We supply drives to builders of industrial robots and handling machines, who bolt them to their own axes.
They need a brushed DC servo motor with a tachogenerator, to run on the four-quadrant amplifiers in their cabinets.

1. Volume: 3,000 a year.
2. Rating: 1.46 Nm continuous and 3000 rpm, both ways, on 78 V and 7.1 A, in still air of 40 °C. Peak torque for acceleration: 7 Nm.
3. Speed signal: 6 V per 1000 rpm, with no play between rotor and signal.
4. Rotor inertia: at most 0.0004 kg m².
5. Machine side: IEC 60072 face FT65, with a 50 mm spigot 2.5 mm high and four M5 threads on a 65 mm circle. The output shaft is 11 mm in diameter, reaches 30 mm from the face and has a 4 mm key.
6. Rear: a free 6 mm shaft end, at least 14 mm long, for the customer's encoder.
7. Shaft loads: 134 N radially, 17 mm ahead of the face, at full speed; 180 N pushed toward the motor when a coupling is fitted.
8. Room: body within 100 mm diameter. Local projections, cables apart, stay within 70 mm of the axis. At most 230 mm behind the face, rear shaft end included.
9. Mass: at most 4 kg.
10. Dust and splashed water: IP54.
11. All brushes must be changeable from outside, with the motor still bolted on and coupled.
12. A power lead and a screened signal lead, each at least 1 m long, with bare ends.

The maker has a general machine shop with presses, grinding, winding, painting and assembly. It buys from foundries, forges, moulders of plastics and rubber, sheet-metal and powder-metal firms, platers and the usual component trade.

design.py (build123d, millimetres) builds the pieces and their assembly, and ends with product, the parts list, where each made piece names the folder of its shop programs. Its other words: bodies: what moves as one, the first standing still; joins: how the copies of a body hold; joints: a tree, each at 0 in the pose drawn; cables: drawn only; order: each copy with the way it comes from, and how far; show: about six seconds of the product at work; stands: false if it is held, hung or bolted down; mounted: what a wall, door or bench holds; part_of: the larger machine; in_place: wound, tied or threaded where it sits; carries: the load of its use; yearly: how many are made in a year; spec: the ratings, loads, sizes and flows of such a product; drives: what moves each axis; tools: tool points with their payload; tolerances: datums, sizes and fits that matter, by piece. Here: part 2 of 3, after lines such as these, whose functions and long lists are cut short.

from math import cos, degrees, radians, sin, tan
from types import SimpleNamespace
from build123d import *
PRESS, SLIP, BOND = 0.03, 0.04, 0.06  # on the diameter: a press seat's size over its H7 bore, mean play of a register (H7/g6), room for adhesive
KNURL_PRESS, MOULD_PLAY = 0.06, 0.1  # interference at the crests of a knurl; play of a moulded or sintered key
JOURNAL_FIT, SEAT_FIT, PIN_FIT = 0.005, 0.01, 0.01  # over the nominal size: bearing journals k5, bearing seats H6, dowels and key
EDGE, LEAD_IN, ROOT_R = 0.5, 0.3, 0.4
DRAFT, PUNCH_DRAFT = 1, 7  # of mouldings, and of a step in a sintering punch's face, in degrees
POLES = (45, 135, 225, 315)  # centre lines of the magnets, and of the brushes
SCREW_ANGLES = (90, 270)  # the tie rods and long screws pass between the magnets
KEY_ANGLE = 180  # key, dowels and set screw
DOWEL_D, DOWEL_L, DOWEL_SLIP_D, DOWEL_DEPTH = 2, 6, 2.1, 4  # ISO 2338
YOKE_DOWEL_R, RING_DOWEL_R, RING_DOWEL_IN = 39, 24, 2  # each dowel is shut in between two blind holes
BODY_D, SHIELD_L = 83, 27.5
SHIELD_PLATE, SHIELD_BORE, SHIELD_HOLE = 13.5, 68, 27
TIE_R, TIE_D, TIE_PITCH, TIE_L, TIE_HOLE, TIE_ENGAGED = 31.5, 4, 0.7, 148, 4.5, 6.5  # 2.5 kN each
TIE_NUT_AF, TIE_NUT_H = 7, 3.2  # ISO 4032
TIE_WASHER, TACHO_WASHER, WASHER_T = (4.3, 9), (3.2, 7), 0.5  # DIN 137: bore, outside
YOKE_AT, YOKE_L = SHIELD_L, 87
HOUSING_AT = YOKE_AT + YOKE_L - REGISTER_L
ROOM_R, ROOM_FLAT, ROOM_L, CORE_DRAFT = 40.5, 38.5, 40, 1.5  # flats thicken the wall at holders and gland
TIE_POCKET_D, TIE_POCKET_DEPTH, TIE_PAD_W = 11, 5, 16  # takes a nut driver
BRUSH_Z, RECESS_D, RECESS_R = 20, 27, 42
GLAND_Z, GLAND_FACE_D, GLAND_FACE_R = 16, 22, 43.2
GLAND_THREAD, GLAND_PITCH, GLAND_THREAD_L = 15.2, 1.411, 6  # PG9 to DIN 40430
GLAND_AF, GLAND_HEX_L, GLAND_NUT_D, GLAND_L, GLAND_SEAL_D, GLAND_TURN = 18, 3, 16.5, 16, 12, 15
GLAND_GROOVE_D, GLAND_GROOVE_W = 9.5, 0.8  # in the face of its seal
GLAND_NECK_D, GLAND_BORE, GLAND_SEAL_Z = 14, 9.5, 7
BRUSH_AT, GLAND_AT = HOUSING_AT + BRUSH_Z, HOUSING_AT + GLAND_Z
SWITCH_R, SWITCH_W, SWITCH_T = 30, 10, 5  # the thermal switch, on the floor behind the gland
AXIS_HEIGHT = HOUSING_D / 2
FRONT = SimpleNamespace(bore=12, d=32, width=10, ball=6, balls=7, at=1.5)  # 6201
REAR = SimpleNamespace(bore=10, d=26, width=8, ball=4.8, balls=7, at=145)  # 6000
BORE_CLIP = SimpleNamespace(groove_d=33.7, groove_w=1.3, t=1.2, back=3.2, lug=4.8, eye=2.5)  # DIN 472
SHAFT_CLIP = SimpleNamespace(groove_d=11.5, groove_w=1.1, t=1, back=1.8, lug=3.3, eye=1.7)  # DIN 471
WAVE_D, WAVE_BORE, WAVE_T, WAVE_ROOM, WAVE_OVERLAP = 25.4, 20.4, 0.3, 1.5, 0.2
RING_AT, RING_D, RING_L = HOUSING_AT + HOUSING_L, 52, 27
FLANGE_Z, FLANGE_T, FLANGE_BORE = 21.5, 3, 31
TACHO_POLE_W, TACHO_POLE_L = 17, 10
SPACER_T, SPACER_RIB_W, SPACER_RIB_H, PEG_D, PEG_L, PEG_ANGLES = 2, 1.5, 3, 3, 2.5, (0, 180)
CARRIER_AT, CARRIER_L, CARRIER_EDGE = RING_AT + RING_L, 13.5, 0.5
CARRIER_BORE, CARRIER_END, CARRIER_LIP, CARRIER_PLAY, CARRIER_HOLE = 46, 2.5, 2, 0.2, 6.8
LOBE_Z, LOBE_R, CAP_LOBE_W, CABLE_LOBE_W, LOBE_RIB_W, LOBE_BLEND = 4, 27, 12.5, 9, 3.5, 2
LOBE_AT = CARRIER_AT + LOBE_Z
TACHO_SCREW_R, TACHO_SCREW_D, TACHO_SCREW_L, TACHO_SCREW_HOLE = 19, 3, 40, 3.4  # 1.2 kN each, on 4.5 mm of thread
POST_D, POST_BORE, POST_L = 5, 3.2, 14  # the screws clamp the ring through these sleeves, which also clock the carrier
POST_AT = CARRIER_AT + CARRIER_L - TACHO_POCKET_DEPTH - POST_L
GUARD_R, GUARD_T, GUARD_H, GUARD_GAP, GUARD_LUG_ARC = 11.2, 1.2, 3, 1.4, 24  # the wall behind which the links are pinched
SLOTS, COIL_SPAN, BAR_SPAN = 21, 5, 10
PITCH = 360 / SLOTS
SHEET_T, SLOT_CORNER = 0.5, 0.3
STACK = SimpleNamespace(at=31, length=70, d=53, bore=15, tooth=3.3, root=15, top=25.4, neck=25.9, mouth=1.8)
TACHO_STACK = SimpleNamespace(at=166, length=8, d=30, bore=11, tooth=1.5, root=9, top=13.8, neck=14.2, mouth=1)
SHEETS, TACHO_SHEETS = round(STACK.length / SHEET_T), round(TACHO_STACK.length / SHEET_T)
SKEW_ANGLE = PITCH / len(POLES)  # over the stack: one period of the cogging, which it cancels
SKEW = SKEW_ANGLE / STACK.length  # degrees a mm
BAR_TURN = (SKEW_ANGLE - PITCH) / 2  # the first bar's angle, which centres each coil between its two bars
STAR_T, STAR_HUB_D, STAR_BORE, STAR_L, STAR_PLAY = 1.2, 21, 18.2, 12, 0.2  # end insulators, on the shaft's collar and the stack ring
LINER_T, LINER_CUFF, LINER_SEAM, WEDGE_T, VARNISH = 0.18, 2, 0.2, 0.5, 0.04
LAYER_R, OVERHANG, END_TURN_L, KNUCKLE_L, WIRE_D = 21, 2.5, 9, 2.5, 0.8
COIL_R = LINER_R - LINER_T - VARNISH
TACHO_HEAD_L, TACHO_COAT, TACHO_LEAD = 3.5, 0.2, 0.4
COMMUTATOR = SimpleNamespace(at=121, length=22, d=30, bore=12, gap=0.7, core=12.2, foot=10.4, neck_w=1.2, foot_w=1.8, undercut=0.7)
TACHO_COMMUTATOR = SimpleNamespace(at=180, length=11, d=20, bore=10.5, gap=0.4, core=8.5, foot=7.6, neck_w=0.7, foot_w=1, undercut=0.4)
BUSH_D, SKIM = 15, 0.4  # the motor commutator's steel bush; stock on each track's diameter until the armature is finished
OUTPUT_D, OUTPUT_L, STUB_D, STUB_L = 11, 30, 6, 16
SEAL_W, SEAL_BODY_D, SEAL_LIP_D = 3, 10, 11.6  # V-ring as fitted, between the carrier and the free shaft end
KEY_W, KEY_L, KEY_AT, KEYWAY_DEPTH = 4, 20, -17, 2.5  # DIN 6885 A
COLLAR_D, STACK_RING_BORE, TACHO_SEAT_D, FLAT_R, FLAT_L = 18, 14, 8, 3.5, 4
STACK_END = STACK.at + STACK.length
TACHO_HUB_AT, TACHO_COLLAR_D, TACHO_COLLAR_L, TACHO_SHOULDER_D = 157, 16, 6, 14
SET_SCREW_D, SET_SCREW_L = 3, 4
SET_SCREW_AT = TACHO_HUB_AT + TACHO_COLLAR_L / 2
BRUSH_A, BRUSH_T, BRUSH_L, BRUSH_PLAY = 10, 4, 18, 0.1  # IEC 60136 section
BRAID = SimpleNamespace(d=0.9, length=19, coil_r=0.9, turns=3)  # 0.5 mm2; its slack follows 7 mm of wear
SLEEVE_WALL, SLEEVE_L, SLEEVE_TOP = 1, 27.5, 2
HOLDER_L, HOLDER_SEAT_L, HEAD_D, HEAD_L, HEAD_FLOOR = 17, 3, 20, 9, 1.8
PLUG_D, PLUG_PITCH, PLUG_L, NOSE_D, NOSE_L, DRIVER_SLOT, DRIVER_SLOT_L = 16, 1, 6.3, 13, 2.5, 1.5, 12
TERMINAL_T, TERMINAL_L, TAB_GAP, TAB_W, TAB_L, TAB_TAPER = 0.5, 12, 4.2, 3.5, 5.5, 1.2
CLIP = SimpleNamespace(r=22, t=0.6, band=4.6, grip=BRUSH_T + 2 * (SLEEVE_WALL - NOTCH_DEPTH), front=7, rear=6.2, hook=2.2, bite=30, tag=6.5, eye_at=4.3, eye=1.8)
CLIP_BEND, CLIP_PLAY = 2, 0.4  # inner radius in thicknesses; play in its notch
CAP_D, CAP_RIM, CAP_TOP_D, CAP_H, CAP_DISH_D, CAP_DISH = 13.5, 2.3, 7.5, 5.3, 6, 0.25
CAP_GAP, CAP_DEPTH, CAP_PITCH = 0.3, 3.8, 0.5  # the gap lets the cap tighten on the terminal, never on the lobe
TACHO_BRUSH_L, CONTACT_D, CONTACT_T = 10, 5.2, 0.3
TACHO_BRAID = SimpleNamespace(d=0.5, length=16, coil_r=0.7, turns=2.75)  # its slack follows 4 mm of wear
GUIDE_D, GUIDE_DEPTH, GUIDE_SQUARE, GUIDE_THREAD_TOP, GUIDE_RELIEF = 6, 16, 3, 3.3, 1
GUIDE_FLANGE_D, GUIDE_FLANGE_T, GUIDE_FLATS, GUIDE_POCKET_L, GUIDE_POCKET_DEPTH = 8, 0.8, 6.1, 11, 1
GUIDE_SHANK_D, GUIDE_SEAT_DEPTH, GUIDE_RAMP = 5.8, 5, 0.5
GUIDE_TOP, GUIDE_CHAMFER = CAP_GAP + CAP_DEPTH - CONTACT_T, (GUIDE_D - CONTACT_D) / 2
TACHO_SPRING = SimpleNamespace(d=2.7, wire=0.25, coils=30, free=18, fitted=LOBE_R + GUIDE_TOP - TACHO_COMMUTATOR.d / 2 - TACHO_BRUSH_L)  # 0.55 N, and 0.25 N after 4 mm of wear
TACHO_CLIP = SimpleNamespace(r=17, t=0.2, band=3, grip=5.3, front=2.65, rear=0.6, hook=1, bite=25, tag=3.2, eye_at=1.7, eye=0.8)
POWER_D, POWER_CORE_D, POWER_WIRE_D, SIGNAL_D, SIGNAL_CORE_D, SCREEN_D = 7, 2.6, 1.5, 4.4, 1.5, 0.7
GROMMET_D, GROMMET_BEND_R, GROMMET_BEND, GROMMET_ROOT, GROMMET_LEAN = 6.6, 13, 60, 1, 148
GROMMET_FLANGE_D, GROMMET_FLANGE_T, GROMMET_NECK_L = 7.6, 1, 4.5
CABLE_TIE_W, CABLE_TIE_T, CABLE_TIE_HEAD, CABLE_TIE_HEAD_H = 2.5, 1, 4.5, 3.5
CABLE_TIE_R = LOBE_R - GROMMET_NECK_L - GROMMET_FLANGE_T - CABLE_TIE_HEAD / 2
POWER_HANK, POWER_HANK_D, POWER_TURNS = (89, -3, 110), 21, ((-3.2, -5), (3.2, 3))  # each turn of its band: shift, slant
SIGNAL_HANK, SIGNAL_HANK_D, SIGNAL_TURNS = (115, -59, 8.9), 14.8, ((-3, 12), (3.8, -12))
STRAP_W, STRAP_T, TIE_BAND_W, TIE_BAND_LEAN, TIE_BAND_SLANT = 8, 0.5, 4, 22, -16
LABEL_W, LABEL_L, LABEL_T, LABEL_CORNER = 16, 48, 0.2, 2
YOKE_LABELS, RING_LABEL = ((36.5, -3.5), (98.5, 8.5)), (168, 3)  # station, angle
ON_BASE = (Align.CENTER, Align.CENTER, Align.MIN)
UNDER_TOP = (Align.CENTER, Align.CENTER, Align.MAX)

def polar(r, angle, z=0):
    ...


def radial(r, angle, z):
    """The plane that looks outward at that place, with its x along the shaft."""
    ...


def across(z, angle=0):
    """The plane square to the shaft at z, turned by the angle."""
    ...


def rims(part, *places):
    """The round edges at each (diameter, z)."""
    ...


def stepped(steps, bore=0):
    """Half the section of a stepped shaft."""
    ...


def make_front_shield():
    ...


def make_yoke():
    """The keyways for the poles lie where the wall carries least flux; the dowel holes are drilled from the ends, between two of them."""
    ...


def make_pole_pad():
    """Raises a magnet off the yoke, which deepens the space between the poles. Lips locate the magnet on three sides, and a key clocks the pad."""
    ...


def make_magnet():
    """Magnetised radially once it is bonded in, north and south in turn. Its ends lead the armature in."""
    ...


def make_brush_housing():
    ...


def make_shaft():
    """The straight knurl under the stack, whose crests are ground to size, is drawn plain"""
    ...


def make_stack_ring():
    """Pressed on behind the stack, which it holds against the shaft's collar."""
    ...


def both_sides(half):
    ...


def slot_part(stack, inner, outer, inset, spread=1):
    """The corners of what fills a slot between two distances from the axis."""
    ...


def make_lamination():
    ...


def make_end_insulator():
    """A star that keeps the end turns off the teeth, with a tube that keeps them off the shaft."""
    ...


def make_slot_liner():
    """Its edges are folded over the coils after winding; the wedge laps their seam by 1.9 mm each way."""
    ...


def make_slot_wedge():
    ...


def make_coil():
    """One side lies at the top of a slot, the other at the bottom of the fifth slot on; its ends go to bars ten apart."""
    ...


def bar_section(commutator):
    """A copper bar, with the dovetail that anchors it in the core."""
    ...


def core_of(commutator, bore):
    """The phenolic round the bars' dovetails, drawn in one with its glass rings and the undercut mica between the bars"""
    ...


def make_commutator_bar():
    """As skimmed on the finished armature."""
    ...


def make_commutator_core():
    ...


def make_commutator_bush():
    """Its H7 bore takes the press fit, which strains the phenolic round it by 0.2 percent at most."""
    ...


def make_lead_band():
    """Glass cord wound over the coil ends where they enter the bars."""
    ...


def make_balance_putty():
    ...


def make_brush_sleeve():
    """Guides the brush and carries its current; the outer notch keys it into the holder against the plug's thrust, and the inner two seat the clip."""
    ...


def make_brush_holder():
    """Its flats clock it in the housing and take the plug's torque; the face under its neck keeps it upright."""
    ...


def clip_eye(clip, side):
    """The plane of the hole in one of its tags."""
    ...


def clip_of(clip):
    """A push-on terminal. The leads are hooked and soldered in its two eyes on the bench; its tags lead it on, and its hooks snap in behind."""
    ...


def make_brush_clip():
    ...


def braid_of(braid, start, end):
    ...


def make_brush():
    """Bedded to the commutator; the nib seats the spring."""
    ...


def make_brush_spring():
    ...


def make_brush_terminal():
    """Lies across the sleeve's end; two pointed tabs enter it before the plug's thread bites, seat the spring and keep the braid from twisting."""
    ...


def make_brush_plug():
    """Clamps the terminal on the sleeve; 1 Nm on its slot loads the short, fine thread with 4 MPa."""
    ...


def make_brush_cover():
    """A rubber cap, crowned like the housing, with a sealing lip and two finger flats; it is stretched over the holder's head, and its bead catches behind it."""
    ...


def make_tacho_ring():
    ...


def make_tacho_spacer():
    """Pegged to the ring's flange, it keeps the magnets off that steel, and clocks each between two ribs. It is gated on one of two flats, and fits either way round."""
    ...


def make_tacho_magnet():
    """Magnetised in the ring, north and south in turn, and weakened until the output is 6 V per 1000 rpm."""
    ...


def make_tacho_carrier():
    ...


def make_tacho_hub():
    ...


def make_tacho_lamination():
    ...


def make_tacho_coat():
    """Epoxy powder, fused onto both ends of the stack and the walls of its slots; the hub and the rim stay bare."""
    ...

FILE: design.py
def make_tacho_winding():
    """21 coils of fine wire, drawn as the room they fill, with a twisted pair of ends to each bar"""
    s, bar_r, bar_z, clear = TACHO_STACK, TACHO_COMMUTATOR.d / 2, TACHO_COMMUTATOR.at - TACHO_STACK.at, TACHO_COAT + VARNISH
    with BuildPart() as winding:
        with BuildSketch(Plane.XZ):
            with Locations(*[((s.root + s.top) / 2, z) for z in (-clear - TACHO_HEAD_L / 2, s.length + clear + TACHO_HEAD_L / 2)]):
                RectangleRounded(s.top - s.root + 1, TACHO_HEAD_L, 1.5)
        revolve(axis=Axis.Z)
        with BuildSketch(Plane.XY.offset(-TACHO_HEAD_L / 2)):
            with PolarLocations(0, SLOTS):
                Polygon(*slot_part(s, s.root + SLOT_CORNER, s.top - SLOT_CORNER, clear), align=None)
        extrude(amount=s.length + TACHO_HEAD_L)
        with Locations((0, 0, bar_z + 2)), PolarLocations(bar_r + TACHO_LEAD / 2, SLOTS):
            Box(TACHO_LEAD, TACHO_LEAD, bar_z - s.length, align=UNDER_TOP)
    return winding.part


def make_tacho_bar():
    """As skimmed on the finished armature."""
    with BuildPart() as bar:
        extrude(bar_section(TACHO_COMMUTATOR), TACHO_COMMUTATOR.length)
    return bar.part


def make_tacho_core():
    return core_of(TACHO_COMMUTATOR, TACHO_COMMUTATOR.bore)


def make_tacho_guide():
    """Its flange stops it in the lobe's pocket, where two flats clock the brush way. The straight knurl on its seat is drawn plain"""
    under, over = -GUIDE_POCKET_DEPTH, GUIDE_FLANGE_T - GUIDE_POCKET_DEPTH
    steps = [(GUIDE_SHANK_D, -GUIDE_DEPTH, -GUIDE_SEAT_DEPTH - GUIDE_RAMP), (GUIDE_D + KNURL_PRESS, -GUIDE_SEAT_DEPTH, under), (GUIDE_FLANGE_D, under, over),
             (CONTACT_D, over, over + GUIDE_RELIEF), (GUIDE_D, over + GUIDE_RELIEF, GUIDE_THREAD_TOP - GUIDE_CHAMFER), (CONTACT_D, GUIDE_THREAD_TOP, GUIDE_TOP)]
    with BuildPart() as guide:
        with BuildSketch(Plane.XZ):
            Polygon(*stepped(steps), align=None)
            with Locations((TACHO_CLIP.grip / 2, TACHO_CLIP.r - LOBE_R)):
                Rectangle(1, TACHO_CLIP.band + CLIP_PLAY, align=(Align.MIN, Align.CENTER), mode=Mode.SUBTRACT)
        revolve(axis=Axis.Z)
        chamfer(rims(guide, steps[0][:2]), LEAD_IN)
        Box(GUIDE_FLATS, 2 * GUIDE_FLANGE_D, 2 * GUIDE_DEPTH, mode=Mode.INTERSECT)
        with BuildSketch():
            Rectangle(GUIDE_SQUARE, GUIDE_SQUARE)
        extrude(amount=GUIDE_DEPTH, both=True, mode=Mode.SUBTRACT)
    return guide.part


def make_tacho_clip():
    return clip_of(TACHO_CLIP)


def make_tacho_brush():
    side, braid = GUIDE_SQUARE - BRUSH_PLAY, braid_of(TACHO_BRAID, TACHO_BRUSH_L, TACHO_BRUSH_L + TACHO_SPRING.fitted + CONTACT_T)
    with BuildPart() as brush:
        with Locations((0, 0, TACHO_BRUSH_L)):
            Box(side, side, TACHO_BRUSH_L + 1, align=UNDER_TOP)
        with Locations((0, 0, -TACHO_COMMUTATOR.d / 2)):
            Cylinder(TACHO_COMMUTATOR.d / 2, GUIDE_SQUARE, rotation=(0, 90, 0), mode=Mode.SUBTRACT)
        add(braid)
    return brush.part


def make_tacho_spring():
    with BuildPart() as spring:
        with BuildSketch():
            Circle(TACHO_SPRING.d / 2)
            Circle(TACHO_SPRING.d / 2 - TACHO_SPRING.wire, mode=Mode.SUBTRACT)
        extrude(amount=TACHO_SPRING.fitted)
    return spring.part


def make_tacho_terminal():
    with BuildPart() as terminal:
        with BuildSketch():
            Circle(CONTACT_D / 2)
            Circle((TACHO_BRAID.d + 2 * BRUSH_PLAY) / 2, mode=Mode.SUBTRACT)
        extrude(amount=CONTACT_T)
    return terminal.part


def make_tacho_cap():
    """Screws onto the guide and clamps the terminal on its end: 0.3 Nm by the fingers gives 250 N, and the thread bears 600. Its top is dished."""
    rim = CAP_D / 2 - CAP_RIM * tan(radians(DRAFT))
    dish_r = (CAP_DISH_D**2 / 4 + CAP_DISH**2) / (2 * CAP_DISH)
    with BuildPart() as cap:
        with BuildSketch(Plane.XZ):
            Polygon((0, 0), (CAP_D / 2, 0), (rim, CAP_RIM), (CAP_TOP_D / 2, CAP_H), (0, CAP_H), align=None)
            with Locations((0, CAP_H - CAP_DISH + dish_r)):
                Circle(dish_r, mode=Mode.SUBTRACT)
        revolve(axis=Axis.Z)
        fillet(rims(cap, (2 * rim, CAP_RIM), (CAP_TOP_D, CAP_H)), EDGE)
        Cylinder(GUIDE_D / 2, CAP_DEPTH, align=ON_BASE, mode=Mode.SUBTRACT)
    return cap.part


# ---------------------------------------------------------------- labels


def label_on(d):
    """A blank rating label, wrapped on that diameter."""
    arc = degrees(2 * LABEL_L / (d + LABEL_T))
    with BuildPart() as label:
        with BuildSketch(Plane.XZ.rotated((0, 0, -arc / 2))):
            with Locations(((d + LABEL_T) / 2, 0)):
                Rectangle(LABEL_T, LABEL_W)
        revolve(axis=Axis.Z, revolution_arc=arc)
        fillet(label.edges().sort_by(SortBy.LENGTH)[:4], LABEL_CORNER)
    return label.part


def make_motor_label():
    return label_on(BODY_D)


def make_tacho_label():
    return label_on(RING_D)


# ---------------------------------------------------------------- bought parts


def make_spring_washer(bore, outside):
    """As its screw flattens it."""
    with BuildPart() as washer:
        Cylinder(outside / 2, WASHER_T, align=ON_BASE)
        Hole(bore / 2)
    return washer.part


def make_bearing_outer(bearing, seal=0.4):
    """The outer ring of a ball bearing, with its two seals."""
    pitch_r, land = (bearing.d + bearing.bore) / 4, 0.3 * bearing.ball
    with BuildPart() as ring:
        with BuildSketch(Plane.XZ):
            Polygon(*stepped([(bearing.d, 0, bearing.width)], 2 * (pitch_r + land)), align=None)
            with Locations((pitch_r, bearing.width / 2)):
                Circle(bearing.ball / 2, mode=Mode.SUBTRACT)
            with Locations((pitch_r + 0.1, 1.5 * seal), (pitch_r + 0.1, bearing.width - 1.5 * seal)):
                Rectangle(2 * land, seal)
        revolve(axis=Axis.Z)
        chamfer(rims(ring, (bearing.d, 0), (bearing.d, bearing.width)), LEAD_IN)
    return ring.part


def make_bearing_inner(bearing):
    """The inner ring, drawn in one with its balls and cage"""
    pitch_r, land = (bearing.d + bearing.bore) / 4, 0.3 * bearing.ball
    with BuildPart() as ring:
        with BuildSketch(Plane.XZ):
            Polygon(*stepped([(2 * (pitch_r - land), 0, bearing.width)], bearing.bore), align=None)
            with Locations((pitch_r, bearing.width / 2)):
                Rectangle(land, land / 2)
        revolve(axis=Axis.Z)
        with Locations(*[across(bearing.width / 2, 360 * (k + 0.5) / bearing.balls).location * Pos(pitch_r, 0) for k in range(bearing.balls)]):
            Sphere(bearing.ball / 2 - SEAT_FIT)
        chamfer(rims(ring, (bearing.bore, 0), (bearing.bore, bearing.width)), LEAD_IN)
    return ring.part


def make_circlip(clip, side):
    """side: 1 on a shaft, -1 in a bore."""
    r = clip.groove_d / 2
    with BuildPart() as circlip:
        with BuildSketch():
            circles = [(0, r), (-side * clip.back / 5, r + side * clip.back * 4 / 5)]
            for (x, radius), mode in zip(circles[::-side], (Mode.ADD, Mode.SUBTRACT)):
                with Locations((x, 0)):
                    Circle(radius, mode=mode)
            eye_r = r + side * (clip.lug / 2 + 0.1)
            eyes = [((eye_r**2 - (0.6 * clip.lug) ** 2) ** 0.5, way * 0.6 * clip.lug) for way in (1, -1)]
            Rectangle(2 * r, clip.lug, align=(Align.MIN, Align.CENTER), mode=Mode.SUBTRACT)
            with Locations(*eyes):
                Circle(clip.lug / 2)
                Circle(clip.eye / 2, mode=Mode.SUBTRACT)
        extrude(amount=-clip.t)
    return circlip.part


def make_wave_washer():
    """Three waves, 2.8 high when free: 30 to 65 N over all tolerances. Drawn only a little higher than their room"""
    rise = (WAVE_ROOM + WAVE_OVERLAP - WAVE_T) / 2
    with BuildPart() as washer:
        for half_wave in range(6):
            for angle in range(60 * half_wave, 60 * half_wave + 61, 10):
                middle = polar((WAVE_D + WAVE_BORE) / 4, angle, WAVE_ROOM / 2 + rise * cos(radians(3 * angle)))
                with BuildSketch(Plane(middle, x_dir=polar(1, angle), z_dir=polar(1, angle + 90))):
                    Rectangle((WAVE_D - WAVE_BORE) / 2, WAVE_T)
            loft()
    return washer.part


def make_key():
    """The interference of its P9 keyway is drawn on the key"""
    with BuildPart() as key:
        with BuildSketch():
            SlotOverall(KEY_L, KEY_W + PIN_FIT)
        extrude(amount=KEY_W)
    return key.part


def make_dowel():
    with BuildPart() as dowel:
        Cylinder((DOWEL_D + PIN_FIT) / 2, DOWEL_L, align=ON_BASE)
        chamfer(dowel.edges().filter_by(GeomType.CIRCLE), 0.2)
    return dowel.part


def make_tie_rod():
    with BuildPart() as rod:
        Cylinder(TIE_D / 2, TIE_L, align=UNDER_TOP)
        chamfer(rims(rod, (TIE_D, -TIE_L), (TIE_D, 0)), ROOT_R)
    return rod.part


def make_tie_nut():
    with BuildPart() as nut:
        with BuildSketch():
            RegularPolygon(TIE_NUT_AF / 2, 6, major_radius=False)
        extrude(amount=TIE_NUT_H)
        add(crowned(TIE_NUT_AF, TIE_NUT_H), mode=Mode.INTERSECT)
        Hole(TIE_D / 2)
    return nut.part


def crowned(across_flats, height):
    """The turned blank that takes the corners off a hexagon's top."""
    with BuildPart() as blank:
        Cone(across_flats / 2 + height / tan(radians(30)), across_flats / 2 - 0.1, height, align=ON_BASE)
    return blank.part


def make_tacho_post():
    """Ends flush with the floor of the carrier's pocket, or up to 0.1 below it, so that the washer holds the carrier on its rim."""
    with BuildPart() as post:
        Cylinder(POST_D / 2, POST_L, align=ON_BASE)
        chamfer(rims(post, (POST_D, 0), (POST_D, POST_L)), LEAD_IN)
        Hole(POST_BORE / 2)
    return post.part


def make_tacho_screw(head_d=5.5, head_h=3, key=2.5):
    with BuildPart() as screw:
        Cylinder(TACHO_SCREW_D / 2, TACHO_SCREW_L, align=UNDER_TOP)
        Cylinder(head_d / 2, head_h, align=ON_BASE)
        chamfer(rims(screw, (TACHO_SCREW_D, -TACHO_SCREW_L), (head_d, head_h)), LEAD_IN)
        with BuildSketch(Plane.XY.offset(head_h)):
            RegularPolygon(key / 2, 6, major_radius=False)
        extrude(amount=-0.55 * head_h, mode=Mode.SUBTRACT)
    return screw.part


def make_set_screw(key=1.5):
    with BuildPart() as screw:
        Cylinder(SET_SCREW_D / 2, SET_SCREW_L, align=UNDER_TOP)
        chamfer(rims(screw, (SET_SCREW_D, -SET_SCREW_L)), LEAD_IN)
        with BuildSketch():
            RegularPolygon(key / 2, 6, major_radius=False)
        extrude(amount=-key, mode=Mode.SUBTRACT)
    return screw.part


def make_thermal_switch():
    """In an insulating case, which is bonded to the housing's floor."""
    with BuildPart() as switch:
        Box(SWITCH_W, SWITCH_W, SWITCH_T, align=UNDER_TOP)
        fillet(switch.edges().filter_by(Axis.Z), 1)
    return switch.part


def make_shaft_seal():
    """A V-ring as fitted: it turns with the shaft, and its lip runs on the carrier's end."""
    bore, body, lip = (STUB_D - PRESS) / 2, SEAL_BODY_D / 2, SEAL_LIP_D / 2
    with BuildPart() as seal:
        with BuildSketch(Plane.XZ):
            Polygon((bore, 0.6), (body - 1, 0.6), (body - 0.5, 1.6), (lip - 0.5, 0), (lip, 0), (body, 2.2), (body, SEAL_W), (bore, SEAL_W), align=None)
        revolve(axis=Axis.Z)
    return seal.part


def make_gland_body():
    with BuildPart() as body:
        with BuildSketch():
            RegularPolygon(GLAND_AF / 2, 6, major_radius=False)
            Circle(0.56 * GLAND_AF, mode=Mode.INTERSECT)
        extrude(amount=GLAND_HEX_L)
        add(crowned(GLAND_AF, GLAND_HEX_L), mode=Mode.INTERSECT)
        Cylinder(GLAND_THREAD / 2, GLAND_THREAD_L, align=UNDER_TOP)
        Cylinder(GLAND_NECK_D / 2, GLAND_L - 4, align=ON_BASE)
        with Locations((0, 0, GLAND_L)):
            CounterBoreHole(GLAND_BORE / 2, GLAND_SEAL_D / 2, GLAND_L - GLAND_SEAL_Z)
    return body.part


def make_gland_nut(knurl_from=7, knurl_l=4, teeth=40):
    with BuildPart() as nut:
        with BuildSketch(Plane.XZ):
            Polygon(*stepped([(GLAND_NUT_D, GLAND_HEX_L + 1, GLAND_L)], GLAND_SEAL_D), align=None)
        revolve(axis=Axis.Z)
        chamfer(rims(nut, (GLAND_NUT_D, GLAND_L)), LEAD_IN)
        with BuildSketch(Plane.XY.offset(knurl_from)):
            Polygon(*[polar(GLAND_NUT_D / 2 + (0.5, 0.1)[k % 2], 180 * k / teeth)[:2] for k in range(2 * teeth)], align=None)
        extrude(amount=knurl_l)
        Cylinder(GLAND_NECK_D / 2, GLAND_L - 3, align=ON_BASE, mode=Mode.SUBTRACT)
    return nut.part


def make_gland_seal():
    """As the nut squeezes it onto the cable, which it seals and relieves of strain."""
    with BuildPart() as seal:
        with BuildSketch(Plane.XZ):
            Polygon(*stepped([(GLAND_SEAL_D, GLAND_SEAL_Z, GLAND_L - EDGE)], POWER_D), align=None)
            with Locations(((GLAND_GROOVE_D + GLAND_GROOVE_W) / 2, GLAND_L - EDGE)):
                Circle(GLAND_GROOVE_W / 2, mode=Mode.SUBTRACT)
        revolve(axis=Axis.Z)
        chamfer(rims(seal, (POWER_D, GLAND_L - EDGE)), 1)
    return seal.part


def make_grommet():
    """A sleeve grommet, as the signal cable bends it, and squeezes its 1 mm wall by a fifth in the hole."""
    flange = -GROMMET_NECK_L
    with BuildPart() as grommet:
        with BuildSketch(Plane.XZ):
            Polygon(*stepped([(GROMMET_FLANGE_D, flange - GROMMET_FLANGE_T, flange), (GUIDE_D, flange, 0), (GROMMET_D, 0, GROMMET_ROOT)], SIGNAL_D), align=None)
        revolve(axis=Axis.Z)
        with BuildSketch(Plane.XY.offset(GROMMET_ROOT)):
            Circle(GROMMET_D / 2)
            Circle(SIGNAL_D / 2, mode=Mode.SUBTRACT)
        revolve(axis=Axis((GROMMET_BEND_R, 0, GROMMET_ROOT), (0, 1, 0)), revolution_arc=GROMMET_BEND)
    return grommet.part


def make_cable_tie():
    """Drawn tight on the signal cable's sheath: a pull on the cable stops at the grommet, short of the solder joints."""
    with BuildPart() as tie:
        Cylinder(SIGNAL_D / 2 + CABLE_TIE_T, CABLE_TIE_W)
        with Locations((SIGNAL_D / 2 + CABLE_TIE_T / 4, 0)):
            Box(CABLE_TIE_HEAD_H, CABLE_TIE_HEAD, CABLE_TIE_HEAD, align=(Align.MIN, Align.CENTER, Align.CENTER))
        Hole(SIGNAL_D / 2)
    return tie.part


def make_hank_band(hank_d, turns):
    """A wide rubber band, twice round the hank; the second turn laps the first."""
    with BuildPart() as band:
        for layer, (shift, slant) in enumerate(turns, 1):
            with BuildPart():
                Cylinder(hank_d / 2 + layer * STRAP_T, 4 * STRAP_W)
                with Locations((0, 0, shift)):
                    Box(2 * hank_d, 2 * hank_d, STRAP_W, rotation=(0, slant, 0), mode=Mode.INTERSECT)
        Hole(hank_d / 2)
    return band.part


def make_tie_band():
    """Ties the first run of the signal cable on top of its hank."""
    big, small = SIGNAL_HANK_D / 2 + 2 * STRAP_T, SIGNAL_D / 2
    along = (big - small) / (big + small)
    aside = (1 - along**2) ** 0.5
    with BuildPart() as band:
        for grow, mode in ((STRAP_T, Mode.ADD), (0, Mode.SUBTRACT)):
            corners = both_sides([(x + (r + grow) * along, (r + grow) * aside) for x, r in ((0, big), (big + small, small))])
            with BuildSketch():
                with BuildLine():
                    Line(*corners[:2])
                    ThreePointArc(corners[1], (big + 2 * small + grow, 0), corners[2])
                    Line(*corners[2:])
                    ThreePointArc(corners[3], (-big - grow, 0), corners[0])
                make_face()
            extrude(amount=2 * STRAP_W, both=True, mode=mode)
        Box(4 * big, 4 * big, TIE_BAND_W, rotation=(0, TIE_BAND_SLANT, 0), mode=Mode.INTERSECT)
    return band.part


# ---------------------------------------------------------------- places

MOTOR = Plane((-3, 0, AXIS_HEIGHT), x_dir=(0, -1, 0), z_dir=(1, 0, 0))  # the packed leads are measured from 3 mm behind the mounting face


def on_axis(z, angle=0):
    return MOTOR.location * across(z, angle).location


def on_side(r, angle, z):
    return MOTOR.location * radial(r, angle, z).location


def beside_axis(r, angle, z):
    return MOTOR.location * Location(polar(r, angle, z))


def on_hank(centre, lean=0):
    return Plane(centre, x_dir=(0, sin(radians(lean)), cos(radians(lean))), z_dir=(1, 0, 0)).location


def point(r, angle, z):
    return list(MOTOR.from_local_coords(polar(r, angle, z)))


def outward(angle):
    return list(Vector(point(1, angle, 0)) - MOTOR.origin)


GLAND_PLACE = on_side(GLAND_FACE_R, 0, GLAND_AT) * Rot(0, 0, GLAND_TURN)
GROMMET_PLACE = on_side(LOBE_R, 0, LOBE_AT) * Rot(0, 0, -GROMMET_LEAN)
PUTTY_PLACES = [  # coil, end of the stack, way
    on_side(COIL_R, (coil + COIL_SPAN / 2) * PITCH + z * SKEW, STACK.at + z + way * (END_TURN_L + KNUCKLE_L / 2))
    for coil, z, way in ((0, -OVERHANG, -1), (10, STACK.length + OVERHANG, 1))
]

if __name__ == "__main__":
    lamination, insulator, liner, wedge, coil = make_lamination(), make_end_insulator(), make_slot_liner(), make_slot_wedge(), make_coil()
    bar, putty, pad, magnet, dowel = make_commutator_bar(), make_balance_putty(), make_pole_pad(), make_magnet(), make_dowel()
    holder, sleeve, brush, spring = make_brush_holder(), make_brush_sleeve(), make_brush(), make_brush_spring()
    terminal, plug, cover = make_brush_terminal(), make_brush_plug(), make_brush_cover()
    tacho_lamination, tacho_bar, tacho_magnet, guide = make_tacho_lamination(), make_tacho_bar(), make_tacho_magnet(), make_tacho_guide()
    tacho_brush, tacho_spring, tacho_terminal, cap = make_tacho_brush(), make_tacho_spring(), make_tacho_terminal(), make_tacho_cap()
    tie_rod, nut, post, clip, tacho_clip = make_tie_rod(), make_tie_nut(), make_tacho_post(), make_brush_clip(), make_tacho_clip()
    washer, tacho_screw, tacho_washer = make_spring_washer(*TIE_WASHER), make_tacho_screw(), make_spring_washer(*TACHO_WASHER)
    label = make_motor_label()
    assembly = Compound(children=[
        on_axis(0) * make_front_shield(),  # Front shield-1
        on_axis(YOKE_AT) * make_yoke(),  # Yoke-1
        *[on_axis(STACK.at, a) * pad for a in POLES],  # Pole pad
        *[on_axis(STACK.at, a) * magnet for a in POLES],  # Stator magnet
        on_axis(HOUSING_AT) * make_brush_housing(),  # Brush housing-1
        beside_axis(SWITCH_R, 0, HOUSING_AT + ROOM_L) * make_thermal_switch(),  # Thermal switch-1
        beside_axis(YOKE_DOWEL_R, KEY_ANGLE, YOKE_AT - DOWEL_L / 2) * dowel,  # Dowel-1
        beside_axis(YOKE_DOWEL_R, KEY_ANGLE, YOKE_AT + YOKE_L - DOWEL_L / 2) * dowel,  # Dowel-2
        beside_axis(RING_DOWEL_R, KEY_ANGLE, RING_AT - RING_DOWEL_IN) * dowel,  # Dowel-3
        *[beside_axis(TIE_R, a, RING_AT - TIE_POCKET_DEPTH) * washer for a in SCREW_ANGLES],  # Tie washer
        *[beside_axis(TIE_R, a, SHIELD_PLATE - TIE_ENGAGED + TIE_L) * tie_rod for a in SCREW_ANGLES],  # Tie rod
        *[beside_axis(TIE_R, a, RING_AT - TIE_POCKET_DEPTH + WASHER_T) * nut for a in SCREW_ANGLES],  # Tie nut
        on_axis(FRONT.at) * make_bearing_outer(FRONT),  # Front bearing outer-1
        on_axis(FRONT.at) * make_bearing_inner(FRONT),  # Front bearing inner-1
        on_axis(FRONT.at) * make_circlip(BORE_CLIP, -1),  # Bore circlip-1
        on_axis(FRONT.at) * make_circlip(SHAFT_CLIP, 1),  # Shaft circlip-1
        on_axis(REAR.at) * make_bearing_outer(REAR),  # Rear bearing outer-1
        on_axis(REAR.at) * make_bearing_inner(REAR),  # Rear bearing inner-1
        on_axis(REAR.at + REAR.width) * make_wave_washer(),  # Wave washer-1
        on_axis(0) * make_shaft(),  # Shaft-1
        on_axis(CARRIER_AT + CARRIER_L) * make_shaft_seal(),  # Shaft seal-1
        on_side(OUTPUT_D / 2 - KEYWAY_DEPTH, KEY_ANGLE, KEY_AT) * make_key(),  # Key-1
        *[on_axis(STACK.at + k * SHEET_T, (k + 0.5) * SHEET_T * SKEW) * lamination for k in range(SHEETS)],  # Rotor lamination
        on_axis(STACK.at, -STAR_T / 2 * SKEW) * Rot(180, 0, 0) * insulator,  # End insulator-1
        on_axis(STACK_END, SKEW_ANGLE + STAR_T / 2 * SKEW) * insulator,  # End insulator-2

        on_axis(STACK_END) * make_stack_ring(),  # Stack ring-1
        *[on_axis(STACK.at, k * PITCH) * liner for k in range(SLOTS)],  # Slot liner
        *[on_axis(STACK.at, k * PITCH) * coil for k in range(SLOTS)],  # Rotor coil
        *[on_axis(STACK.at, k * PITCH) * wedge for k in range(SLOTS)],  # Slot wedge
        on_axis(COMMUTATOR.at) * make_commutator_bush(),  # Commutator bush-1
        on_axis(COMMUTATOR.at, BAR_TURN) * make_commutator_core(),  # Commutator core-1
        *[on_axis(COMMUTATOR.at, BAR_TURN + k * PITCH) * bar for k in range(SLOTS)],  # Commutator bar
        on_axis(COMMUTATOR.at) * make_lead_band(),  # Lead band-1
        *[place * putty for place in PUTTY_PLACES],  # Balance putty
        *[on_side(RECESS_R, a, BRUSH_AT) * holder for a in POLES],  # Brush holder
        *[on_side(RECESS_R + SLEEVE_TOP, a, BRUSH_AT) * sleeve for a in POLES],  # Brush sleeve
        *[on_side(CLIP.r, a, BRUSH_AT) * clip for a in POLES],  # Brush clip
        *[on_side(COMMUTATOR.d / 2, a, BRUSH_AT) * brush for a in POLES],  # Brush
        *[on_side(COMMUTATOR.d / 2 + BRUSH_L, a, BRUSH_AT) * spring for a in POLES],  # Brush spring
        *[on_side(RECESS_R + SLEEVE_TOP, a, BRUSH_AT) * terminal for a in POLES],  # Brush terminal
        *[on_side(RECESS_R + SLEEVE_TOP + TERMINAL_T, a, BRUSH_AT) * plug for a in POLES],  # Brush plug
        *[on_side(RECESS_R, a, BRUSH_AT) * cover for a in POLES],  # Brush cover
        GLAND_PLACE * make_gland_body(),  # Gland body-1
        GLAND_PLACE * make_gland_nut(),  # Gland nut-1
        GLAND_PLACE * make_gland_seal(),  # Gland seal-1
        on_axis(TACHO_HUB_AT) * make_tacho_hub(),  # Tacho hub-1
        on_side(FLAT_R + SET_SCREW_L, KEY_ANGLE, SET_SCREW_AT) * make_set_screw(),  # Set screw-1
        *[on_axis(TACHO_STACK.at + k * SHEET_T) * tacho_lamination for k in range(TACHO_SHEETS)],  # Tacho lamination
        on_axis(TACHO_STACK.at) * make_tacho_coat(),  # Tacho slot coat-1
        on_axis(TACHO_STACK.at) * make_tacho_winding(),  # Tacho winding-1
        on_axis(TACHO_COMMUTATOR.at) * make_tacho_core(),  # Tacho core-1
        *[on_axis(TACHO_COMMUTATOR.at, k * PITCH) * tacho_bar for k in range(SLOTS)],  # Tacho bar
        on_axis(RING_AT) * make_tacho_ring(),  # Tacho ring-1
        on_axis(RING_AT + FLANGE_Z - SPACER_T) * make_tacho_spacer(),  # Tacho spacer-1
        *[on_axis(RING_AT + FLANGE_Z - SPACER_T - TACHO_POLE_L, a) * tacho_magnet for a in POLES],  # Tacho magnet
        on_axis(CARRIER_AT) * make_tacho_carrier(),  # Tacho carrier-1
        *[beside_axis(TACHO_SCREW_R, a, POST_AT) * post for a in SCREW_ANGLES],  # Tacho post
        *[beside_axis(TACHO_SCREW_R, a, POST_AT + POST_L) * tacho_washer for a in SCREW_ANGLES],  # Tacho washer
        *[beside_axis(TACHO_SCREW_R, a, POST_AT + POST_L + WASHER_T) * tacho_screw for a in SCREW_ANGLES],  # Tacho screw
        *[on_side(LOBE_R, a, LOBE_AT) * guide for a in POLES],  # Tacho guide
        *[on_side(TACHO_CLIP.r, a, LOBE_AT) * tacho_clip for a in POLES],  # Tacho clip
        *[on_side(TACHO_COMMUTATOR.d / 2, a, LOBE_AT) * tacho_brush for a in POLES],  # Tacho brush
        *[on_side(TACHO_COMMUTATOR.d / 2 + TACHO_BRUSH_L, a, LOBE_AT) * tacho_spring for a in POLES],  # Tacho spring
        *[on_side(LOBE_R + GUIDE_TOP, a, LOBE_AT) * tacho_terminal for a in POLES],  # Tacho terminal
        *[on_side(LOBE_R + CAP_GAP, a, LOBE_AT) * cap for a in POLES],  # Tacho cap
        GROMMET_PLACE * make_grommet(),  # Grommet-1
        on_side(CABLE_TIE_R, 0, LOBE_AT) * make_cable_tie(),  # Cable tie-1
        *[on_axis(*place) * label for place in YOKE_LABELS],  # Motor label
        on_axis(*RING_LABEL) * make_tacho_label(),  # Tacho label-1
        on_hank(POWER_HANK) * make_hank_band(POWER_HANK_D, POWER_TURNS),  # Power hank band-1
        on_hank(SIGNAL_HANK) * make_hank_band(SIGNAL_HANK_D, SIGNAL_TURNS),  # Signal hank band-1
        on_hank(SIGNAL_HANK, TIE_BAND_LEAN) * make_tie_band(),  # Tie band-1
    ])


# ---------------------------------------------------------------- product

POWER_RUN = [  # from the gland through the hank to the free end
    (123, -67, 46.5), (119, -74, 52), (116, -76, 61), (116, -73, 71.5), (118.5, -65, 82), (119, -55, 94), (115.5, -41, 102.5),
    (109, -23.5, 108.5), (102.5, -11, 112), (96, -9.1, 113.5), (82, -9.1, 113.5), (64, -9.5, 113), (46, -15.5, 113), (29.5, -15, 113),
    (20, -9.5, 112.5), (17, -0.5, 111.5), (24, 11, 111), (42.5, 13.5, 112), (63, 7, 112.5), (82, 3.1, 113.5), (96, 3.1, 113.5),
    (114, 6.5, 115), (133.5, 15.5, 116), (155, 16, 115), (169, 10, 112.5), (173.5, -4, 104.5), (163, -14, 99), (146, -17, 98),
    (127.5, -13, 102.5), (110, -4.5, 108), (96, -3, 110), (82, -3, 110), (65, 0, 109), (47, 2, 108), (27.5, 2, 105.5),
    (13.5, 4.5, 102), (8, 13.5, 97), (15.5, 22, 95), (38, 18, 98), (62, 3.5, 102), (82, -3, 103), (96, -3, 103),
    (113, -2, 100.5), (131.5, -5, 97.5), (150, -6, 94.5), (160.5, -5, 98), (164, -3.5, 105.5), (158, -1.5, 115), (140, -2, 119),
    (117, -3, 118), (96, -3, 117), (82, -3, 117), (66, -2.5, 116), (51, -4, 112), (36.5, -6, 103.5), (24.5, -4.5, 96.5),
    (20.5, 3, 91.5), (25, 12.5, 89), (41.5, 17.5, 91.5), (63, 11.5, 100.5), (82, 3.1, 106.5), (96, 3.1, 106.5), (114, 6.5, 108),
    (134, 17.5, 108.5), (156, 19, 106), (170, 12, 101), (173.5, -2, 93.5), (163.5, -13, 88.5), (146.5, -16, 89), (127.5, -14, 93.5),
    (110, -10, 101), (96, -9.1, 106.5), (82, -9.1, 106.5), (65.5, -8, 106), (49.5, -12.5, 105.5), (29, -13, 102.5), (6, -12, 96.5),
]
SIGNAL_RUN = [  # from the grommet through the hank to the free end; each loop is open to a radius of three diameters or more
    (167, -45, 37), (154, -50, 29), (138.5, -53, 22.5), (122, -55, 18.7), (108, -55, 18.7), (96.5, -58, 21), (87.5, -62, 24.5), (78.5, -63.5, 27),
    (69.5, -61, 27.5), (63, -55, 25.5), (60, -47.5, 22.5), (62, -39, 18.5), (70, -33.5, 14.5), (80.5, -34.5, 12), (89.5, -41, 11.5), (97.5, -49, 9.5),
    (108, -53.9, 10.1), (122, -53.9, 10.1), (134, -49, 8), (141.5, -39.5, 4.5), (145.5, -28.5, 2.5), (154, -21, 3), (164.5, -21, 4.5),
    (171.5, -27, 5.5), (173.5, -37, 6), (168.5, -47, 6), (158.5, -53, 6), (146.5, -53.5, 5.5), (134.5, -52.5, 5), (122, -54.9, 5.7),
    (108, -54.9, 5.7), (101, -49.5, 4), (97.5, -43.5, 3), (89.5, -37.5, 2.5), (79, -38, 3.5), (71.5, -45.5, 6.5), (71, -55, 9.5), (77, -63.5, 10),
    (87, -66.5, 8), (96.5, -63.5, 5.5), (108, -59, 3.7), (122, -59, 3.7), (134.5, -59, 3), (145.5, -59, 2.5), (156, -60.5, 3), (164.5, -65.5, 6),
    (168, -73.5, 11.5), (165.5, -81, 18), (158.5, -86, 22.5), (149.5, -87, 23.5), (140.5, -83.5, 20.5), (135.5, -77, 15.5), (131, -69.5, 10),
    (122, -63.1, 5.7), (108, -63.1, 5.7), (96.5, -67.5, 9), (85.5, -70, 11.5), (74, -68, 12), (65.5, -60.5, 11), (62, -51, 9), (65, -41, 7.5),
    (74.5, -35, 7), (84, -36, 7), (91.5, -42, 6), (97.5, -52, 6), (108, -59, 8.9), (122, -59, 8.9), (135.5, -60, 8.5), (148, -63.5, 9.5),
    (160, -63.5, 9.5), (170, -58.5, 9.5), (176, -49, 11), (175, -38.5, 11), (167.5, -31, 9), (157.5, -30, 7.5), (148, -35.5, 8), (141, -44, 10.5),
    (132, -50.5, 13), (122, -56.7, 13.6), (108, -56.7, 13.6), (98.5, -45, 12), (96.5, -33, 6), (88.5, -24, 2.5), (77, -22, 4), (69, -27, 7.5),
    (66.5, -37.5, 11.5), (72, -48.5, 13), (82.5, -55.5, 14), (95, -58.5, 14), (108, -61.3, 13.6), (122, -61.3, 13.6), (134, -56, 12),
    (143.5, -48, 10), (153, -40.5, 9), (164, -37, 11), (173.5, -40.5, 15), (178.5, -50, 19), (176.5, -61, 22.5), (168, -68.5, 24.5),
    (156.5, -70.5, 24), (145.5, -68.5, 19.5), (134.5, -65.5, 14), (122, -64.1, 10.1), (108, -64.1, 10.1), (96, -63.5, 13.5),
]
FORWARD, REARWARD = [-1, 0, 0], [1, 0, 0]
GLAND = "cable gland PG9, nickel-plated brass, for cables of 5 to 8 mm"
MOTOR_COMMUTATOR = f"moulded commutator {COMMUTATOR.d + SKIM:g} x {COMMUTATOR.bore} x {COMMUTATOR.length}, {SLOTS} slotted copper bars, undercut mica, glass rings, steel bush"
SIGNAL_COMMUTATOR = f"moulded commutator {TACHO_COMMUTATOR.d + SKIM:g} x {TACHO_COMMUTATOR.bore} x {TACHO_COMMUTATOR.length}, {SLOTS} copper bars, undercut mica"
FRONT_BEARING, REAR_BEARING = "ball bearing 6201-2RS C3, 12 x 32 x 10", "ball bearing 6000-2Z C3, 10 x 26 x 8"
FOUR = (1, 2, 3, 4)


def copies(name, count):
    return [f"{name}-{k + 1}" for k in range(count)]


def made(folder, material, finish, **more):
    return {"folder": folder, "material": material, "finish": finish, **more}


def bought(name, material, finish, grams, **more):
    return {"bought": name, "material": material, "finish": finish, "grams": grams, **more}


def thread(male, d, pitch, start, end):
    return [{"male": male, "d": d, "pitch": pitch, "from": [0, 0, start], "to": [0, 0, end]}]


def put(names, way, travel):
    return {"put": [names] if isinstance(names, str) else names, "from": way, "travel": travel}


def along_slots(name):
    return {**put(copies(name, SLOTS), FORWARD, 80), "lead": 360 / SKEW, "at": point(0, 0, 0)}


def cable(d, finish, *points):
    return {"d": d, "finish": finish, "through": [["frame", list(p)] for p in points]}


def eye(clip, z, angle, side):
    """Where a lead is soldered to the clip at that angle; side 1 is the tag toward larger angles."""
    return list((on_side(clip.r, angle, z) * clip_eye(clip, -side).location).position)


def link(clip, z, start, way, *rows):
    """Half a turn behind the brushes, from one clip to the opposite one, through rows of radius, angle turned and station."""
    return [eye(clip, z, start, way), *[point(r, start + way * a, at) for r, a, at in rows], eye(clip, z, start + 180, -way)]


def motor_link(start, way, outer):
    """In the corner between hub and floor; where the two links run together, one lies outside the other."""
    r, z = LINK_R + outer * POWER_CORE_D, LINK_AT
    return link(CLIP, BRUSH_AT, start, way, (21, 17, z - 3), (19, 33, z - 0.5), *[(LINK_R, a, z) for a in (55, 75, 95)], (r, 115, z), (r, 135, z), (r + 0.8, 150, z - 0.8), (21.5, 163, z - 3.5))


def tacho_link(start, way, upper):
    """In the channel behind the guard wall; where the two links run together, one lies on the other."""
    r, low = GUARD_R + GUARD_T + GUARD_GAP / 2, CARRIER_AT + CARRIER_L - CARRIER_END - SIGNAL_CORE_D / 2
    z = low - upper * SIGNAL_CORE_D
    return link(TACHO_CLIP, LOBE_AT, start, way, (15.5, 16, low - 1.2), (13.5, 29, low), *[(r, a, low) for a in (45, 65, 85)], *[(r, a, z) for a in (105, 125, 147)], (15.3, 163, low - 1.5))


def in_grommet(angle):
    local = (GROMMET_BEND_R * (1 - cos(radians(angle))), 0, GROMMET_ROOT + GROMMET_BEND_R * sin(radians(angle)))
    return (GROMMET_PLACE * Location(local)).position


LINK_R, LINK_AT = 18.1, HOUSING_AT + ROOM_L - 1.8

product = {
    "name": "DC servo motor with tachogenerator",
    "yearly": 3000,
    "pieces": {
        "Front shield": made("front_shield", "aluminium 6061-T6", "aluminium"),
        "Yoke": made("yoke", "mild steel S235", "black paint", inside="steel"),
        "Pole pad": made("pole_pad", "sintered steel", "steel"),
        "Brush housing": made("brush_housing", "aluminium A380", "cast aluminium"),
        "Shaft": made("shaft", "stainless steel 420", "stainless steel"),  # bar as sold hardened and tempered (QT800), yield 600 MPa
        "Stack ring": made("stack_ring", "free-cutting steel 11SMnPb30", "steel"),
        "Rotor lamination": made("lamination", "electrical steel M400-50A", "steel"),
        "End insulator": made("end_insulator", "PPS-GF40", "#2f7d4a plastic"),
        "Brush holder": made("brush_holder", "bakelite", "#4a2c1c plastic", threads=thread(False, PLUG_D, PLUG_PITCH, HEAD_L, SLEEVE_TOP + 1.5 * PLUG_PITCH)),
        "Brush sleeve": made("brush_sleeve", "brass C260", "brass"),
        "Brush clip": made("brush_clip", "phosphor bronze", "tin", flexible=True),
        "Brush spring": made("brush_spring", "stainless steel 304", "stainless steel"),  # a coil of spring-hard wire, drawn as a tube
        "Brush terminal": made("brush_terminal", "brass C260", "brass"),
        "Brush plug": made("brush_plug", "phenolic laminate", "black plastic", threads=thread(True, PLUG_D, PLUG_PITCH, PLUG_L, NOSE_L)),
        "Brush cover": made("brush_cover", "rubber EPDM", "black rubber"),
        "Tacho hub": made("tacho_hub", "brass C360", "brass"),
        "Tacho lamination": made("tacho_lamination", "electrical steel M400-50A", "steel"),
        "Tacho ring": made("tacho_ring", "mild steel S235", "black paint", inside="steel"),
        "Tacho spacer": made("tacho_spacer", "PBT-GF30 V0", "#303032 plastic"),
        "Tacho carrier": made("tacho_carrier", "PBT-GF30 V0", "#303032 plastic"),
        "Tacho guide": made("tacho_guide", "brass C360", "brass", threads=thread(True, GUIDE_D, CAP_PITCH, GUIDE_FLANGE_T - GUIDE_POCKET_DEPTH + GUIDE_RELIEF, GUIDE_THREAD_TOP)),
        "Tacho clip": made("tacho_clip", "phosphor bronze", "tin", flexible=True),
        "Tacho spring": made("tacho_spring", "stainless steel 304", "stainless steel"),  # a coil of spring-hard wire, drawn as a tube
        "Tacho terminal": made("tacho_terminal", "brass C260", "brass"),
        "Tacho cap": made("tacho_cap", "bakelite", "#303032 plastic", threads=thread(False, GUIDE_D, CAP_PITCH, 0, CAP_DEPTH - 1.5 * CAP_PITCH)),
        "Motor label": made("motor_label", "PET", "#dcdce0 plastic"),
        "Tacho label": made("tacho_label", "PET", "#dcdce0 plastic"),
        "Stator magnet": bought("Sm2Co17 arc magnet for a motor stator, Br 1.05 T, R27 x R31 x 26 x 70, ends chamfered", "samarium cobalt", "dark grey paint", 63),
        "Tacho magnet": bought("Alnico 5 arc magnet R15.5 x R22 x 17 x 10", "alnico", "dark grey paint", 8.3),
        "Rotor coil": bought("enamelled copper wire 0.8 mm, class F, 11 turns", "copper", "copper", 11),
        "Commutator bush": bought(MOTOR_COMMUTATOR, "steel", "steel", 11),
        "Commutator core": bought(MOTOR_COMMUTATOR, "bakelite", "#4a2c1c plastic", 9),
        "Commutator bar": bought(MOTOR_COMMUTATOR, "copper", "copper", 2.3),
        "Tacho core": bought(SIGNAL_COMMUTATOR, "bakelite", "#4a2c1c plastic", 2.2),
        "Tacho bar": bought(SIGNAL_COMMUTATOR, "copper", "copper", 0.4),
        "Tacho slot coat": bought("insulating epoxy resin powder, class F, fused on 0.2 thick", "epoxy resin", "#2f7d4a plastic", 0.8),
        "Tacho winding": bought("enamelled copper wire 0.12 mm, class F, 21 x 100 turns", "copper", "copper", 13),
        "Slot liner": bought("aramid paper slot liner 0.18 mm", "aramid paper", "#e6dcb8 plastic", 0.2, flexible=True),
        "Slot wedge": bought("glass laminate slot wedge strip 4 x 0.5", "glass laminate", "#c89a4a plastic", 0.2, flexible=True),
        "Lead band": bought("glass banding cord 0.5 mm", "glass cord", "#b8b070 plastic", 1.5),
        "Balance putty": bought("epoxy resin balancing putty", "epoxy resin", "#5a7088 plastic", 0.05),
        "Brush": bought(f"carbon brush {BRUSH_T} x {BRUSH_A} x {BRUSH_L} with {BRAID.length} mm of free copper braid, 0.5 mm2", "carbon and copper", "dark grey paint", 2),
        "Tacho brush": bought(f"silver-graphite brush 3 x 3 x {TACHO_BRUSH_L} with {TACHO_BRAID.length} mm of free copper braid", "silver graphite and copper", "grey paint", 0.2),
        "Front bearing outer": bought(FRONT_BEARING, "bearing steel 100Cr6", "steel", 20),
        "Front bearing inner": bought(FRONT_BEARING, "bearing steel 100Cr6", "steel", 17),
        "Rear bearing outer": bought(REAR_BEARING, "bearing steel 100Cr6", "steel", 10),
        "Rear bearing inner": bought(REAR_BEARING, "bearing steel 100Cr6", "steel", 9),
        "Bore circlip": bought("circlip DIN 472 32 x 1.2", "spring steel", "blackened steel", 2.4, flexible=True),
        "Shaft circlip": bought("circlip DIN 471 12 x 1", "spring steel", "blackened steel", 0.5, flexible=True),
        "Wave washer": bought("wave spring washer 25.4 x 20.4 x 0.3 for a 26 mm bearing, free height 2.8, 60 N at 1.5", "spring steel", "blackened steel", 0.4, flexible=True),
        "Key": bought("parallel key DIN 6885 A 4 x 4 x 20", "steel C45", "steel", 2.4),
        "Dowel": {"bought": "ISO2338 2x6"},
        "Tie rod": {"bought": "ROD M4x148", "material": "stainless steel 304", "finish": "stainless steel"},  # A2-70, which the magnets don't pull aside
        "Tie nut": {"bought": "ISO4032 M4"},
        "Tacho post": bought("spacer sleeve 3.2 x 5 x 14, brass", "brass", "brass", 1.4),
        "Tie washer": {"bought": "DIN137 M4"},
        "Tacho washer": {"bought": "DIN137 M3"},
        "Tacho screw": {"bought": "ISO4762 M3x40"},
        "Set screw": {"bought": "ISO4026 M3x4"},
        "Gland body": bought(GLAND, "brass", "nickel", 14, threads=thread(True, GLAND_THREAD, GLAND_PITCH, 0, -GLAND_THREAD_L)),
        "Gland nut": bought(GLAND, "brass", "nickel", 7),
        "Gland seal": bought(GLAND, "rubber NBR", "black rubber", 0.8),
        "Thermal switch": bought("bimetal thermal switch, normally closed, insulated, 10 x 10 x 5", "PPS-GF40", "black plastic", 1),  # a heating test sets its temperature
        "Shaft seal": bought("V-ring for a 6 mm shaft, 3.7 wide when free, 3 as fitted", "rubber NBR", "black rubber", 0.2),
        "Grommet": bought("rubber sleeve grommet, 4 mm bore, for a 6 mm hole", "rubber CR", "black rubber", 0.5),
        "Cable tie": bought("cable tie 2.5 x 100, heat-stabilised, cut short", "PA66", "black plastic", 0.1, flexible=True),
        "Power hank band": bought("rubber band 8 mm wide, amber", "rubber NR", "#e2b46a plastic", 0.5),
        "Signal hank band": bought("rubber band 8 mm wide, pale", "rubber NR", "#e4d4bc plastic", 0.3),
        "Tie band": bought("rubber band 4 mm wide", "rubber NR", "#f0c460 plastic", 0.1),
    },
    "bodies": {
        "frame": ["Front shield-1"],
        "rotor": [
            "Shaft-1", "Shaft seal-1", "Key-1", "Shaft circlip-1", "Front bearing inner-1", "Rear bearing inner-1",
            *copies("Rotor lamination", SHEETS), *copies("End insulator", 2), *copies("Slot liner", SLOTS), *copies("Rotor coil", SLOTS),
            *copies("Slot wedge", SLOTS), "Stack ring-1", "Commutator bush-1", "Commutator core-1", *copies("Commutator bar", SLOTS), "Lead band-1", *copies("Balance putty", 2),
            "Tacho hub-1", "Set screw-1", *copies("Tacho lamination", TACHO_SHEETS), "Tacho slot coat-1", "Tacho winding-1", "Tacho core-1", *copies("Tacho bar", SLOTS),
        ],
    },
    "joins": [
        # Pads, magnets, holders and the tachogenerator's stack and commutator are bonded with heat-cured epoxy, good for 155 C.
        *[[f"Pole pad-{k}", "Yoke-1", "glue"] for k in FOUR],
        *[[f"Stator magnet-{k}", f"Pole pad-{k}", "glue"] for k in FOUR],
        ["Dowel-1", "Front shield-1", "press"], ["Dowel-2", "Brush housing-1", "press"], ["Dowel-3", "Brush housing-1", "press"],
        *[[name, "Shaft-1", "press"] for name in ("Key-1", "Front bearing inner-1", "Rear bearing inner-1", "Stack ring-1", "Commutator bush-1", "Shaft seal-1")],
        # Bonding varnish between the phosphated sheets bakes each stack into one pack; the motor's end sheets lie over the relief and the lead-in.
        *[[f"{name}-{k}", f"{name}-{k + 1}", "glue"] for name, count in (("Rotor lamination", SHEETS), ("Tacho lamination", TACHO_SHEETS)) for k in range(1, count)],
        *[[name, "Shaft-1", "press"] for name in copies("Rotor lamination", SHEETS)[3:-2]],
        # The baked varnish bonds insulators, liners, coils and wedges to the stack.
        ["End insulator-1", "Rotor lamination-1", "glue"], ["End insulator-2", f"Rotor lamination-{SHEETS}", "glue"],
        *[[name, f"Rotor lamination-{SHEETS // 2}", "glue"] for name in copies("Slot liner", SLOTS)],
        *[[f"Slot liner-{k + 1}", f"{name}-{k + 1}", "glue"] for k in range(SLOTS) for name in ("Rotor coil", "Slot wedge")],
        # The coil ends lie in the bars' slots, in solder that melts at 300 C.
        *[[f"Rotor coil-{k + 1}", f"Commutator bar-{(k + (COIL_SPAN + 1 + way * BAR_SPAN) // 2) % SLOTS + 1}", "solder"] for k in range(SLOTS) for way in (-1, 1)],
        ["Lead band-1", "Commutator bar-1", "glue"], ["Balance putty-1", "Rotor coil-1", "glue"], ["Balance putty-2", "Rotor coil-11", "glue"],
        *[[f"Brush holder-{k}", f"Brush sleeve-{k}", "overmould"] for k in FOUR],
        *[[f"Brush holder-{k}", "Brush housing-1", "glue"] for k in FOUR],
        ["Thermal switch-1", "Brush housing-1", "glue"],
        *[[f"Brush clip-{k}", f"Brush sleeve-{k}", "snap"] for k in FOUR],
        *[[f"Tacho clip-{k}", f"Tacho guide-{k}", "solder"] for k in FOUR],  # clipped on, then tacked at its back, which faces the carrier's mouth
        *[[f"Brush-{k}", f"Brush terminal-{k}", "solder"] for k in FOUR],
        *[[f"Brush cover-{k}", f"Brush holder-{k}", "snap"] for k in FOUR],
        *[[name, "Tacho hub-1", "glue"] for name in copies("Tacho lamination", TACHO_SHEETS)],
        ["Tacho core-1", "Tacho hub-1", "glue"], ["Tacho slot coat-1", "Tacho lamination-1", "glue"], ["Tacho winding-1", "Tacho slot coat-1", "glue"],
        *[["Tacho winding-1", name, "solder"] for name in copies("Tacho bar", SLOTS)],
        *[[f"Tacho magnet-{k}", "Tacho ring-1", "glue"] for k in FOUR],
        *[[f"Tacho guide-{k}", "Tacho carrier-1", "press"] for k in FOUR],
        *[[f"Tacho brush-{k}", f"Tacho terminal-{k}", "solder"] for k in FOUR],
        *[[name, "Front shield-1", "glue"] for name in copies("Tie rod", 2)],  # thread locker, so that the nuts come off alone
        ["Set screw-1", "Tacho hub-1", "glue"], ["Gland body-1", "Brush housing-1", "glue"],  # thread locker and thread sealant, which a tool still undoes
        ["Grommet-1", "Tacho carrier-1", "snap"], ["Tie band-1", "Signal hank band-1", "tie"],
        ["Motor label-1", "Yoke-1", "glue"], ["Motor label-2", "Yoke-1", "glue"], ["Tacho label-1", "Tacho ring-1", "glue"],
    ],
    "joints": [{"name": "shaft", "type": "hinge", "on": "frame", "moves": "rotor", "at": point(0, 0, FRONT.at + FRONT.width / 2), "axis": REARWARD}],
    "drives": [{"joint": "shaft", "by": ["Stator magnet-1", f"Rotor lamination-{SHEETS // 2}"], "rated": 1.46, "peak": 7, "speed": 18000, "brake": False}],
    "tools": [{"on": "Shaft-1", "at": point(0, 0, KEY_AT), "payload_kg": 13.7}],
